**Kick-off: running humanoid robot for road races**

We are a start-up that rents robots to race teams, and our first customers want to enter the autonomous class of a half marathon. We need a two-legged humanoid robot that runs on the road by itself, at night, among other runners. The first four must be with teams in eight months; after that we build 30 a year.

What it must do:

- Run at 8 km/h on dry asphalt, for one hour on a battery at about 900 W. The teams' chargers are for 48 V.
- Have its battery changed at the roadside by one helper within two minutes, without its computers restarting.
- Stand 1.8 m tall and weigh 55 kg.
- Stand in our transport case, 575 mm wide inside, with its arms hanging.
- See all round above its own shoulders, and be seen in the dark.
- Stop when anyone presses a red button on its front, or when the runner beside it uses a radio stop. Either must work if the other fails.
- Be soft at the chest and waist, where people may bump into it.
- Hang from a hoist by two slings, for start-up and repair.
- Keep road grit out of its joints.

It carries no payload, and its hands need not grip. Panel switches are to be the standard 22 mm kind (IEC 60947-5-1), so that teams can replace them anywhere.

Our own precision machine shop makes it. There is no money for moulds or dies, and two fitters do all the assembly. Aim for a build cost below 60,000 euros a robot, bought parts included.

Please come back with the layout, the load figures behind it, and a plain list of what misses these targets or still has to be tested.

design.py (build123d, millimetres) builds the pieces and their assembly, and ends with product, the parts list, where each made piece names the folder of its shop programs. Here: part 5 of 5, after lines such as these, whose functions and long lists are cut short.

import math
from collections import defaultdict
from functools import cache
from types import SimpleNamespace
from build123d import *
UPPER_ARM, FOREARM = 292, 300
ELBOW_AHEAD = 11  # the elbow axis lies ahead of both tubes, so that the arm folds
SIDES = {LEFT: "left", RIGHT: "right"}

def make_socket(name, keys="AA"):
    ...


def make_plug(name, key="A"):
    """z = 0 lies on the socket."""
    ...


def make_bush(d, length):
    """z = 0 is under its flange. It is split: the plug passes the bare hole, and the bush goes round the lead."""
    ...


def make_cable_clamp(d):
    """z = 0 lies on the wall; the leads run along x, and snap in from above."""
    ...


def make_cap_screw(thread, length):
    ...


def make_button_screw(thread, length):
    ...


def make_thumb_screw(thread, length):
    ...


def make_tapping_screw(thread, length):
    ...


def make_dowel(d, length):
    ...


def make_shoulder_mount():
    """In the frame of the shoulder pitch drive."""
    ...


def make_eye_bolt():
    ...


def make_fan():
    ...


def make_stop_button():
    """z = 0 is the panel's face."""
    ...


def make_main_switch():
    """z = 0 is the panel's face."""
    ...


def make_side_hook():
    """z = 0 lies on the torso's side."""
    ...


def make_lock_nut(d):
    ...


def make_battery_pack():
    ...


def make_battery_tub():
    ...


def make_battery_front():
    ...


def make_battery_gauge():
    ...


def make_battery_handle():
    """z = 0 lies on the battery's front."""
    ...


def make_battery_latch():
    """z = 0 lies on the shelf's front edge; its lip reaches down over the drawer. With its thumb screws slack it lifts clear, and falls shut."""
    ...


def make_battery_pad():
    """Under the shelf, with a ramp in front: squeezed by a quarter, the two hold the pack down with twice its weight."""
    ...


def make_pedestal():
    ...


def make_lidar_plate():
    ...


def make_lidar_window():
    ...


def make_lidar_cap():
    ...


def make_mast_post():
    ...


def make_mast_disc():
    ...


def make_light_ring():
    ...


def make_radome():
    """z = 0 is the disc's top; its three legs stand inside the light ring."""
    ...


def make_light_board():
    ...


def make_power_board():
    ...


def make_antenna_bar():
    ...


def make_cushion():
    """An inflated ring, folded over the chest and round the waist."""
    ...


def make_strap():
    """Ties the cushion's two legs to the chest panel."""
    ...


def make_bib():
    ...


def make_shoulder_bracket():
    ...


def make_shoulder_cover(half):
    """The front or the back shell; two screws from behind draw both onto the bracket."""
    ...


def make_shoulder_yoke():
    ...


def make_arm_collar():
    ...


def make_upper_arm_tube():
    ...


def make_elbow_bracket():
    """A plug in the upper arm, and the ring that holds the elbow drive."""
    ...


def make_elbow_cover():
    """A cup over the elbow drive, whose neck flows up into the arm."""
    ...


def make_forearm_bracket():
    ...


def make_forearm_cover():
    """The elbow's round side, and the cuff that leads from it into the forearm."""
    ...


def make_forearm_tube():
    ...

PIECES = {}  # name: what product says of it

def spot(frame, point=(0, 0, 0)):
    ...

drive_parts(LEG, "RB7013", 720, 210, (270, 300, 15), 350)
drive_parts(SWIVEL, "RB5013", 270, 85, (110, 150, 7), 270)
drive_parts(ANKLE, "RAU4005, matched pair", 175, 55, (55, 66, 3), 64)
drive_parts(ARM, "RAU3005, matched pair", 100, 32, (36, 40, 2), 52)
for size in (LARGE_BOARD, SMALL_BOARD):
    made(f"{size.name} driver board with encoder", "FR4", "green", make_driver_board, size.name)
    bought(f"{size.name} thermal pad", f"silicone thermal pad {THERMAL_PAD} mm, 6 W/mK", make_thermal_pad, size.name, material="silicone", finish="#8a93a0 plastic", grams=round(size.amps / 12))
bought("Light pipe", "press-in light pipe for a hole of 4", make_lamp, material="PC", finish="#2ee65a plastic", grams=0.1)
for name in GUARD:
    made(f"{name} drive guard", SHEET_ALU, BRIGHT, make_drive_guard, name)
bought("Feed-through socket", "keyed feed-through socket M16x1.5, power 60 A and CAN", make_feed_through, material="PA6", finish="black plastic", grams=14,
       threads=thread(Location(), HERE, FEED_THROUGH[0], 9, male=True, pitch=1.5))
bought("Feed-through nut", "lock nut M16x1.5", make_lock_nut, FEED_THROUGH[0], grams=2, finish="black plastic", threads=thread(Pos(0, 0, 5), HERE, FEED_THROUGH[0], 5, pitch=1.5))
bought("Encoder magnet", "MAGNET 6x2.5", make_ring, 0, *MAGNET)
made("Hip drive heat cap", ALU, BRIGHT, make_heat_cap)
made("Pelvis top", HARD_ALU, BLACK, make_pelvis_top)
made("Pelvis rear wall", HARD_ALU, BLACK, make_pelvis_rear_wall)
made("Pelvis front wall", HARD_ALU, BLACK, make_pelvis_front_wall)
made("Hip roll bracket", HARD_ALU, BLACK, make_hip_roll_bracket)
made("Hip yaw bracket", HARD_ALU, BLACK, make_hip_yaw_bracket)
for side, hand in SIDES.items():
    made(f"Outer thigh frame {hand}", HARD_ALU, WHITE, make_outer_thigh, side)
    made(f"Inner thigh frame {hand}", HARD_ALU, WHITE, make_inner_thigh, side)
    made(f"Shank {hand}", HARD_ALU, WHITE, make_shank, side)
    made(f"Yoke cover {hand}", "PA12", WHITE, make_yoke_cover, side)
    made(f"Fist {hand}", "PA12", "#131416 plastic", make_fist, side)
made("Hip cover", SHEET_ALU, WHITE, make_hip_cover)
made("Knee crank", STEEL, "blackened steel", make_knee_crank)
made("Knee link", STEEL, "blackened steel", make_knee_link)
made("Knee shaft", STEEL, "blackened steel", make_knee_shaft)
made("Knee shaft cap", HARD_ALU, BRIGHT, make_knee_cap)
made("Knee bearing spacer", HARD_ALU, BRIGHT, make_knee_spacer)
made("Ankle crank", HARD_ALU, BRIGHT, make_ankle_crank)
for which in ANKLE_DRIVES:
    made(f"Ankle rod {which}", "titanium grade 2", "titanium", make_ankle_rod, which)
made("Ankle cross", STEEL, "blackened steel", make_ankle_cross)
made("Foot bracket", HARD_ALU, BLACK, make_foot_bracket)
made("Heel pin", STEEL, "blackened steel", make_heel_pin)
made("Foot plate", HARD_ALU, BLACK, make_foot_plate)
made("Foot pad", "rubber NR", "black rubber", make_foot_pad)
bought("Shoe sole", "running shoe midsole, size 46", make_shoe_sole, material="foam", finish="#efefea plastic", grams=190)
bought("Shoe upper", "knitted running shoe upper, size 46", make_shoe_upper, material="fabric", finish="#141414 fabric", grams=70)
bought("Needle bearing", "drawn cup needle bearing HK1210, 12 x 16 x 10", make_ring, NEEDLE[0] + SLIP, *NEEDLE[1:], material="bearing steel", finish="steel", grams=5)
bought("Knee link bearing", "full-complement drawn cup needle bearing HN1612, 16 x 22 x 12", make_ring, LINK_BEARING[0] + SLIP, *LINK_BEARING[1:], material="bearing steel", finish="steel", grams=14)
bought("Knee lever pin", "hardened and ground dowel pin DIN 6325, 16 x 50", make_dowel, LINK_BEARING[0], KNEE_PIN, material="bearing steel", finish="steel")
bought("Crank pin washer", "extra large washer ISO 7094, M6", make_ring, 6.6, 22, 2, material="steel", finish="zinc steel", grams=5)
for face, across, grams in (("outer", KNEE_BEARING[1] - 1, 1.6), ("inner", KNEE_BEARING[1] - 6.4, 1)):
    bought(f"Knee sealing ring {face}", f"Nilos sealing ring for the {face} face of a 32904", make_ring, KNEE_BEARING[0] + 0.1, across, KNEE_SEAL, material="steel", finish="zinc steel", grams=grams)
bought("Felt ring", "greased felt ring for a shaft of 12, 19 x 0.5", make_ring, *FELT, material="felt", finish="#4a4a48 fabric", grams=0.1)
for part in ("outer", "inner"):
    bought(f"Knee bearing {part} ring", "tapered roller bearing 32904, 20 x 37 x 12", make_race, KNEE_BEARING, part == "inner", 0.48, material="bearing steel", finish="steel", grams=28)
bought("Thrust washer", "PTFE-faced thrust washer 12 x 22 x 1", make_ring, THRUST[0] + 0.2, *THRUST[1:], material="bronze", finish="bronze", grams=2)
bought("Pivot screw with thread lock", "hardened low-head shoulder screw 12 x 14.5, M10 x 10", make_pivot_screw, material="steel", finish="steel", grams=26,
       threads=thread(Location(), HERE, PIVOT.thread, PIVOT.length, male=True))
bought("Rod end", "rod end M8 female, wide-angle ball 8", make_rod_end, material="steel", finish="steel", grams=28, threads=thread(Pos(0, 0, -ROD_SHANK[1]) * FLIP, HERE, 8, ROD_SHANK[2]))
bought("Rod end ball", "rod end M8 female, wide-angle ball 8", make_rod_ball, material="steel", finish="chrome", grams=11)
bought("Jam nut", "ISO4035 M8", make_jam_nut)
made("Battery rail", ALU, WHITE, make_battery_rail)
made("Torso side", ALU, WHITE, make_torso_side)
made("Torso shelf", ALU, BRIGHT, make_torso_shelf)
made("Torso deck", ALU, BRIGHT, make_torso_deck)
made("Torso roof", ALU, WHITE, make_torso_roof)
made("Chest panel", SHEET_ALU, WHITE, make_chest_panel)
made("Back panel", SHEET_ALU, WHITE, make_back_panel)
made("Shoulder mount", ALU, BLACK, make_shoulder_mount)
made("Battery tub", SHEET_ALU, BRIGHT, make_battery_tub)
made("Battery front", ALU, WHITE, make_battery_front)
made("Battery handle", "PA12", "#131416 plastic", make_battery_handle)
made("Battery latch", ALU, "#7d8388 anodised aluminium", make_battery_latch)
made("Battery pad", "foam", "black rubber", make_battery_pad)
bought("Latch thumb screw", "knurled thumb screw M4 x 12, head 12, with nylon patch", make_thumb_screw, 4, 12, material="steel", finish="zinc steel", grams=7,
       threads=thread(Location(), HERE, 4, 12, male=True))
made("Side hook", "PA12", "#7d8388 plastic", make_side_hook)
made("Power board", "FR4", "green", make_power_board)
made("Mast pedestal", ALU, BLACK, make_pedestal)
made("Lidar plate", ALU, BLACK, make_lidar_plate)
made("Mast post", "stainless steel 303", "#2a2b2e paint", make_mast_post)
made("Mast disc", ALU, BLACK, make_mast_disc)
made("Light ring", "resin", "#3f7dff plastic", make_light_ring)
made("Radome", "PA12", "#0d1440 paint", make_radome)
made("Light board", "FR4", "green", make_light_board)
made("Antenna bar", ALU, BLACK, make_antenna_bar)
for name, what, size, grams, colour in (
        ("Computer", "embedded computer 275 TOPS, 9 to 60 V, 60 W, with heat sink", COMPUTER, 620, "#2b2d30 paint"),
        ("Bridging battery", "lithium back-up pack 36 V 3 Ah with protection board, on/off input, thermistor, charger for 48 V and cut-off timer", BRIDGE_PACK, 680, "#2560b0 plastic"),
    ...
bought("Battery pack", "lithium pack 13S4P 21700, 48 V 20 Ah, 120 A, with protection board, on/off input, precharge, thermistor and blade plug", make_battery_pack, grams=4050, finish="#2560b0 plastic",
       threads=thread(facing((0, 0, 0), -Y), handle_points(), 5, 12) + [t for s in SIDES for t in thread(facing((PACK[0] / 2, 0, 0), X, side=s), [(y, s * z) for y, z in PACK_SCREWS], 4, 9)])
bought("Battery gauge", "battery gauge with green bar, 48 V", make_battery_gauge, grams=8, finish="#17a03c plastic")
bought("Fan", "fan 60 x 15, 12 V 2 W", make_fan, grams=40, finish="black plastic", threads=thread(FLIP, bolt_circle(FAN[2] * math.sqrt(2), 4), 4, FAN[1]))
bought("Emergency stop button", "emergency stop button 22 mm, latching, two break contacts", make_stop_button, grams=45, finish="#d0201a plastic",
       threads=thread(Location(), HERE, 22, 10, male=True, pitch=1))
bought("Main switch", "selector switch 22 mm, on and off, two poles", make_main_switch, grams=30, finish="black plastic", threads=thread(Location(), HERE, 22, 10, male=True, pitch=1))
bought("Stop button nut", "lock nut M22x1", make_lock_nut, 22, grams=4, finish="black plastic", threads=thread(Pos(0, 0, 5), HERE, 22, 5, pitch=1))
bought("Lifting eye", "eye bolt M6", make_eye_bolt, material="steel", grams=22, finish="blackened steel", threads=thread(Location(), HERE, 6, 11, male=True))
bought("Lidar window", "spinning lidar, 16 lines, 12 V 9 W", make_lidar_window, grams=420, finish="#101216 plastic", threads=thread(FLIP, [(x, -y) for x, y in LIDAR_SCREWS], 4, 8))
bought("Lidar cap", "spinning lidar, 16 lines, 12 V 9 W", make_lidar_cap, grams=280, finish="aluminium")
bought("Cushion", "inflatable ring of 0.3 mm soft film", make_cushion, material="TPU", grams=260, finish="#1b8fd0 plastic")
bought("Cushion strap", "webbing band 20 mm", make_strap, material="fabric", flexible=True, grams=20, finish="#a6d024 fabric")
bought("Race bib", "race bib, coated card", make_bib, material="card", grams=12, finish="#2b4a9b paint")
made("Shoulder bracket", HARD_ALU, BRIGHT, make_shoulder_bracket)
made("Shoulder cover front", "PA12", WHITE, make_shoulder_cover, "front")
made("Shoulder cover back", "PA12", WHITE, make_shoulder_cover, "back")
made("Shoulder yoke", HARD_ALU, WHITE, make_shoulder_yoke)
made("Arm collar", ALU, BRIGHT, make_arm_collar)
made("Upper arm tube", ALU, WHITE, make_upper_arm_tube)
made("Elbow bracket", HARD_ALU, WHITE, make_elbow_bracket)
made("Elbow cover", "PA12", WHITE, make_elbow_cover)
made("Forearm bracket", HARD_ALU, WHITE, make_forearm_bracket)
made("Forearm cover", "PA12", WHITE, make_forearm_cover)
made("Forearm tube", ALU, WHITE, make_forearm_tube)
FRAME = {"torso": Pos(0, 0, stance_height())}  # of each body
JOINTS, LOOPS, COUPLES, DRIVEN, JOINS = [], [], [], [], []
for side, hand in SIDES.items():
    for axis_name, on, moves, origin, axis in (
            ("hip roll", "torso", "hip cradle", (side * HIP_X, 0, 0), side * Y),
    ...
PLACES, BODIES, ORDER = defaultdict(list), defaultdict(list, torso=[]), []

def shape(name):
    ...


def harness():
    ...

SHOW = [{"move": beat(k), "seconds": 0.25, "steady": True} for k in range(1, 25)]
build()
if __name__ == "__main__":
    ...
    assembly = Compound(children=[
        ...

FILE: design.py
        *[at * make_shoulder_mount() for at in PLACES["Shoulder mount"]],  # Shoulder mount
        *[at * make_battery_tub() for at in PLACES["Battery tub"]],  # Battery tub
        *[at * make_battery_front() for at in PLACES["Battery front"]],  # Battery front
        *[at * make_battery_handle() for at in PLACES["Battery handle"]],  # Battery handle
        *[at * make_battery_latch() for at in PLACES["Battery latch"]],  # Battery latch
        *[at * make_battery_pad() for at in PLACES["Battery pad"]],  # Battery pad
        *[at * make_thumb_screw(4, 12) for at in PLACES["Latch thumb screw"]],  # Latch thumb screw
        *[at * make_side_hook() for at in PLACES["Side hook"]],  # Side hook
        *[at * make_power_board() for at in PLACES["Power board"]],  # Power board
        *[at * make_pedestal() for at in PLACES["Mast pedestal"]],  # Mast pedestal
        *[at * make_lidar_plate() for at in PLACES["Lidar plate"]],  # Lidar plate
        *[at * make_mast_post() for at in PLACES["Mast post"]],  # Mast post
        *[at * make_mast_disc() for at in PLACES["Mast disc"]],  # Mast disc
        *[at * make_light_ring() for at in PLACES["Light ring"]],  # Light ring
        *[at * make_radome() for at in PLACES["Radome"]],  # Radome
        *[at * make_light_board() for at in PLACES["Light board"]],  # Light board
        *[at * make_antenna_bar() for at in PLACES["Antenna bar"]],  # Antenna bar
        *[at * shape("Computer") for at in PLACES["Computer"]],  # Computer
        *[at * shape("Bridging battery") for at in PLACES["Bridging battery"]],  # Bridging battery
        *[at * shape("Inertial unit") for at in PLACES["Inertial unit"]],  # Inertial unit
        *[at * shape("Radio stop receiver") for at in PLACES["Radio stop receiver"]],  # Radio stop receiver
        *[at * shape("Bus bridge") for at in PLACES["Bus bridge"]],  # Bus bridge
        *[at * shape("Brake resistor") for at in PLACES["Brake resistor"]],  # Brake resistor
        *[at * shape("Ankle fuse box") for at in PLACES["Ankle fuse box"]],  # Ankle fuse box
        *[at * shape("Battery socket") for at in PLACES["Battery socket"]],  # Battery socket
        *[at * shape("Satellite antenna") for at in PLACES["Satellite antenna"]],  # Satellite antenna
        *[at * shape("Radio antenna") for at in PLACES["Radio antenna"]],  # Radio antenna
        *[at * make_battery_pack() for at in PLACES["Battery pack"]],  # Battery pack
        *[at * make_battery_gauge() for at in PLACES["Battery gauge"]],  # Battery gauge
        *[at * make_fan() for at in PLACES["Fan"]],  # Fan
        *[at * make_stop_button() for at in PLACES["Emergency stop button"]],  # Emergency stop button
        *[at * make_main_switch() for at in PLACES["Main switch"]],  # Main switch
        *[at * make_lock_nut(22) for at in PLACES["Stop button nut"]],  # Stop button nut
        *[at * make_eye_bolt() for at in PLACES["Lifting eye"]],  # Lifting eye
        *[at * make_lidar_window() for at in PLACES["Lidar window"]],  # Lidar window
        *[at * make_lidar_cap() for at in PLACES["Lidar cap"]],  # Lidar cap
        *[at * make_cushion() for at in PLACES["Cushion"]],  # Cushion
        *[at * make_strap() for at in PLACES["Cushion strap"]],  # Cushion strap
        *[at * make_bib() for at in PLACES["Race bib"]],  # Race bib
        *[at * make_shoulder_bracket() for at in PLACES["Shoulder bracket"]],  # Shoulder bracket
        *[at * make_shoulder_cover("front") for at in PLACES["Shoulder cover front"]],  # Shoulder cover front
        *[at * make_shoulder_cover("back") for at in PLACES["Shoulder cover back"]],  # Shoulder cover back
        *[at * make_shoulder_yoke() for at in PLACES["Shoulder yoke"]],  # Shoulder yoke
        *[at * make_arm_collar() for at in PLACES["Arm collar"]],  # Arm collar
        *[at * make_upper_arm_tube() for at in PLACES["Upper arm tube"]],  # Upper arm tube

        *[at * make_elbow_bracket() for at in PLACES["Elbow bracket"]],  # Elbow bracket
        *[at * make_elbow_cover() for at in PLACES["Elbow cover"]],  # Elbow cover
        *[at * make_forearm_bracket() for at in PLACES["Forearm bracket"]],  # Forearm bracket
        *[at * make_forearm_cover() for at in PLACES["Forearm cover"]],  # Forearm cover
        *[at * make_forearm_tube() for at in PLACES["Forearm tube"]],  # Forearm tube
        *[at * shape("Bearing 6801 outer ring") for at in PLACES["Bearing 6801 outer ring"]],  # Bearing 6801 outer ring
        *[at * shape("Bearing 6801 inner ring") for at in PLACES["Bearing 6801 inner ring"]],  # Bearing 6801 inner ring
        *[at * make_dowel(6, 32) for at in PLACES["Dowel 6x32"]],  # Dowel 6x32
        *[at * make_cap_screw(5, 12) for at in PLACES["Cap screw M5x12 with thread lock"]],  # Cap screw M5x12 with thread lock
        *[at * make_cap_screw(4, 16) for at in PLACES["Cap screw M4x16 with thread lock"]],  # Cap screw M4x16 with thread lock
        *[at * make_socket("Large", "AA") for at in PLACES["Large socket"]],  # Large socket
        *[at * make_cap_screw(3, 6) for at in PLACES["Cap screw M3x6 with thread lock"]],  # Cap screw M3x6 with thread lock
        *[at * make_cap_screw(2.5, 10) for at in PLACES["Cap screw M2.5x10 with thread lock"]],  # Cap screw M2.5x10 with thread lock
        *[at * make_cable_clamp(10.2) for at in PLACES["Cable clamp 10.2 with thread lock"]],  # Cable clamp 10.2 with thread lock
        *[at * make_plug("Large", "A") for at in PLACES["Large plug"]],  # Large plug
        *[at * make_button_screw(3, 5) for at in PLACES["Button screw M3x5 with thread lock"]],  # Button screw M3x5 with thread lock
        *[at * make_button_screw(5, 12) for at in PLACES["Button screw M5x12 with thread lock"]],  # Button screw M5x12 with thread lock
        *[at * make_button_screw(6, 20) for at in PLACES["Button screw M6x20 with thread lock"]],  # Button screw M6x20 with thread lock
        *[at * make_dowel(5, 32) for at in PLACES["Dowel 5x32"]],  # Dowel 5x32
        *[at * make_dowel(4, 26) for at in PLACES["Dowel 4x26"]],  # Dowel 4x26
        *[at * make_button_screw(4, 10) for at in PLACES["Button screw M4x10 with thread lock"]],  # Button screw M4x10 with thread lock
        *[at * make_cap_screw(5, 16) for at in PLACES["Cap screw M5x16 with thread lock"]],  # Cap screw M5x16 with thread lock
        *[at * make_cap_screw(3, 8) for at in PLACES["Cap screw M3x8 with thread lock"]],  # Cap screw M3x8 with thread lock
        *[at * make_dowel(5, 16) for at in PLACES["Dowel 5x16"]],  # Dowel 5x16
        *[at * make_button_screw(6, 16) for at in PLACES["Button screw M6x16 with thread lock"]],  # Button screw M6x16 with thread lock
        *[at * make_cable_clamp(8.2) for at in PLACES["Cable clamp 8.2 with thread lock"]],  # Cable clamp 8.2 with thread lock
        *[at * make_bush(10, 4) for at in PLACES["Cable bush 10x4"]],  # Cable bush 10x4
        *[at * shape("Bearing 688 outer ring") for at in PLACES["Bearing 688 outer ring"]],  # Bearing 688 outer ring
        *[at * shape("Bearing 688 inner ring") for at in PLACES["Bearing 688 inner ring"]],  # Bearing 688 inner ring
        *[at * make_cap_screw(3, 10) for at in PLACES["Cap screw M3x10 with thread lock"]],  # Cap screw M3x10 with thread lock
        *[at * make_dowel(3, 22) for at in PLACES["Dowel 3x22"]],  # Dowel 3x22
        *[at * make_cap_screw(2.5, 12) for at in PLACES["Cap screw M2.5x12 with thread lock"]],  # Cap screw M2.5x12 with thread lock
        *[at * make_socket("Small", "AA") for at in PLACES["Small socket"]],  # Small socket
        *[at * make_cap_screw(2, 6) for at in PLACES["Cap screw M2x6 with thread lock"]],  # Cap screw M2x6 with thread lock
        *[at * make_cap_screw(2, 10) for at in PLACES["Cap screw M2x10 with thread lock"]],  # Cap screw M2x10 with thread lock
        *[at * make_plug("Small", "A") for at in PLACES["Small plug"]],  # Small plug
        *[at * make_button_screw(3, 10) for at in PLACES["Button screw M3x10 with thread lock"]],  # Button screw M3x10 with thread lock
        *[at * make_cap_screw(4, 20) for at in PLACES["Cap screw M4x20 with thread lock"]],  # Cap screw M4x20 with thread lock
        *[at * make_button_screw(5, 16) for at in PLACES["Button screw M5x16 with thread lock"]],  # Button screw M5x16 with thread lock
        *[at * make_button_screw(8, 25) for at in PLACES["Button screw M8x25 with thread lock"]],  # Button screw M8x25 with thread lock
        *[at * make_button_screw(8, 30) for at in PLACES["Button screw M8x30 with thread lock"]],  # Button screw M8x30 with thread lock
        *[at * make_button_screw(6, 10) for at in PLACES["Button screw M6x10 with thread lock"]],  # Button screw M6x10 with thread lock
        *[at * make_button_screw(8, 16) for at in PLACES["Button screw M8x16 with thread lock"]],  # Button screw M8x16 with thread lock
        *[at * make_cap_screw(6, 20) for at in PLACES["Cap screw M6x20 with thread lock"]],  # Cap screw M6x20 with thread lock
        *[at * make_button_screw(3, 8) for at in PLACES["Button screw M3x8 with thread lock"]],  # Button screw M3x8 with thread lock
        *[at * make_button_screw(4, 12) for at in PLACES["Button screw M4x12 with thread lock"]],  # Button screw M4x12 with thread lock
        *[at * make_cap_screw(4, 6) for at in PLACES["Cap screw M4x6 with thread lock"]],  # Cap screw M4x6 with thread lock
        *[at * make_cap_screw(3, 12) for at in PLACES["Cap screw M3x12 with thread lock"]],  # Cap screw M3x12 with thread lock
        *[at * make_socket("Large", "EE") for at in PLACES["Large socket EE"]],  # Large socket EE
        *[at * make_plug("Large", "E") for at in PLACES["Large plug E"]],  # Large plug E
        *[at * make_socket("Small", "AB") for at in PLACES["Small socket AB"]],  # Small socket AB
        *[at * make_plug("Small", "B") for at in PLACES["Small plug B"]],  # Small plug B
        *[at * make_socket("Small", "EF") for at in PLACES["Small socket EF"]],  # Small socket EF
        *[at * make_plug("Small", "E") for at in PLACES["Small plug E"]],  # Small plug E
        *[at * make_plug("Small", "F") for at in PLACES["Small plug F"]],  # Small plug F
        *[at * make_socket("Small", "DD") for at in PLACES["Small socket DD"]],  # Small socket DD
        *[at * make_plug("Small", "D") for at in PLACES["Small plug D"]],  # Small plug D
        *[at * make_socket("Small", "CC") for at in PLACES["Small socket CC"]],  # Small socket CC
        *[at * make_plug("Small", "C") for at in PLACES["Small plug C"]],  # Small plug C
        *[at * make_socket("Small", "CD") for at in PLACES["Small socket CD"]],  # Small socket CD
        *[at * make_bush(10, 6) for at in PLACES["Cable bush 10x6"]],  # Cable bush 10x6
        *[at * make_button_screw(3, 12) for at in PLACES["Button screw M3x12 with thread lock"]],  # Button screw M3x12 with thread lock
        *[at * make_bush(12, 4) for at in PLACES["Cable bush 12x4"]],  # Cable bush 12x4
        *[at * make_tapping_screw(2.9, 13) for at in PLACES["Tapping screw 2.9x13"]],  # Tapping screw 2.9x13
        *[at * make_button_screw(4, 8) for at in PLACES["Button screw M4x8 with thread lock"]],  # Button screw M4x8 with thread lock
        *[at * make_button_screw(5, 20) for at in PLACES["Button screw M5x20 with thread lock"]],  # Button screw M5x20 with thread lock
        *[at * make_bush(22, 4) for at in PLACES["Cable bush 22x4"]],  # Cable bush 22x4
        *[at * make_dowel(3, 24) for at in PLACES["Dowel 3x24"]],  # Dowel 3x24
        *[at * make_bush(13, 3) for at in PLACES["Cable bush 13x3"]],  # Cable bush 13x3
        *[at * make_tapping_screw(2.9, 9.5) for at in PLACES["Tapping screw 2.9x9.5"]],  # Tapping screw 2.9x9.5
    ])
    product = {
        "name": "Running bipedal humanoid robot",
        "yearly": 30,
        "pieces": {name: PIECES[name] for name in PLACES},
        "bodies": BODIES,
        "joins": JOINS,
        "joints": JOINTS,
        "loops": LOOPS,
        "couples": COUPLES,
        "drives": DRIVEN,
        "tools": [{"on": f"Fist {hand}-1", "at": spot(FRAME[f"{hand} forearm"], (0, ELBOW_AHEAD, 20 - FOREARM)), "payload_kg": 0} for hand in SIDES.values()],  # the fists don't grip
        "balances": True,
        # Rails, all from the power board:
        #   pack, 48 V (42 to 54.6 V), 120 A peak: the battery pack through two leads (orange), each with a 60 A plug and a 40 A fuse of its own; it takes back what the motors brake.
        #     While it is out, the bridging battery (36 V) feeds this rail through a 15 A fuse and an ideal diode; its timer then shuts the robot down.
        #     The main switch turns both batteries on and off at their protection boards.
        #   drive bus, 48 V: the pack rail through two stop switches in series, and a fuse for each branch: 40 A to each leg (60 A peak), 15 A to each hip yaw and each arm.
        #     The controller keeps the sum under 120 A. Above 58 V a chopper puts the brake resistor (orange lead) across it, 700 W.
        #   computers, 48 V, 3 A: ahead of the stop switches, so they stay on.  12 V, 1 A: fans, bus bridge, radio stop, light board, satellite receiver.
        # Each of the 20 motors: three phases and a thermistor to the driver board in its own module (red lead).
        #   Peak phase currents: leg 160 A, swivel 36 A, ankle 35 A, arm 9 A. The bridge steps the supply down, so a leg's 60 A give a drive its peak torque up to 370 deg/s.
        #   The board's encoder reads the rotor, and counts up to 46 turns without any supply; the widest range takes 17. Each joint's zero is taught once, in a jig.
        # Supply and CAN run from board to board: hip roll, hip pitch, knee (pairs of 6 mm2, blue, then black); in the thigh a box fuses each ankle's own lead at 15 A;
        #   hip yaw has a branch of its own; shoulder pitch, shoulder roll, arm twist, elbow (black). The running drives have no brakes.
        # Stop button and radio stop have two contacts each (red leads); either loop starts a timer of its own, which after 2 s opens a stop switch of its own and so cuts the drive bus.
        #   The bus bridge reads back both loops and the rail between the switches, and the computers don't start the drives if a switch has stuck.
        # Lidar, inertial unit and bus bridge: left computer, with their supply in the same cable. Each radio antenna: the computer on its side.
        "cables": harness(),
        "order": ORDER,
        "show": SHOW,
        "spec": {"grams": 55000, "volts": 48, "watts": 900, "run_hours": 1},
    }
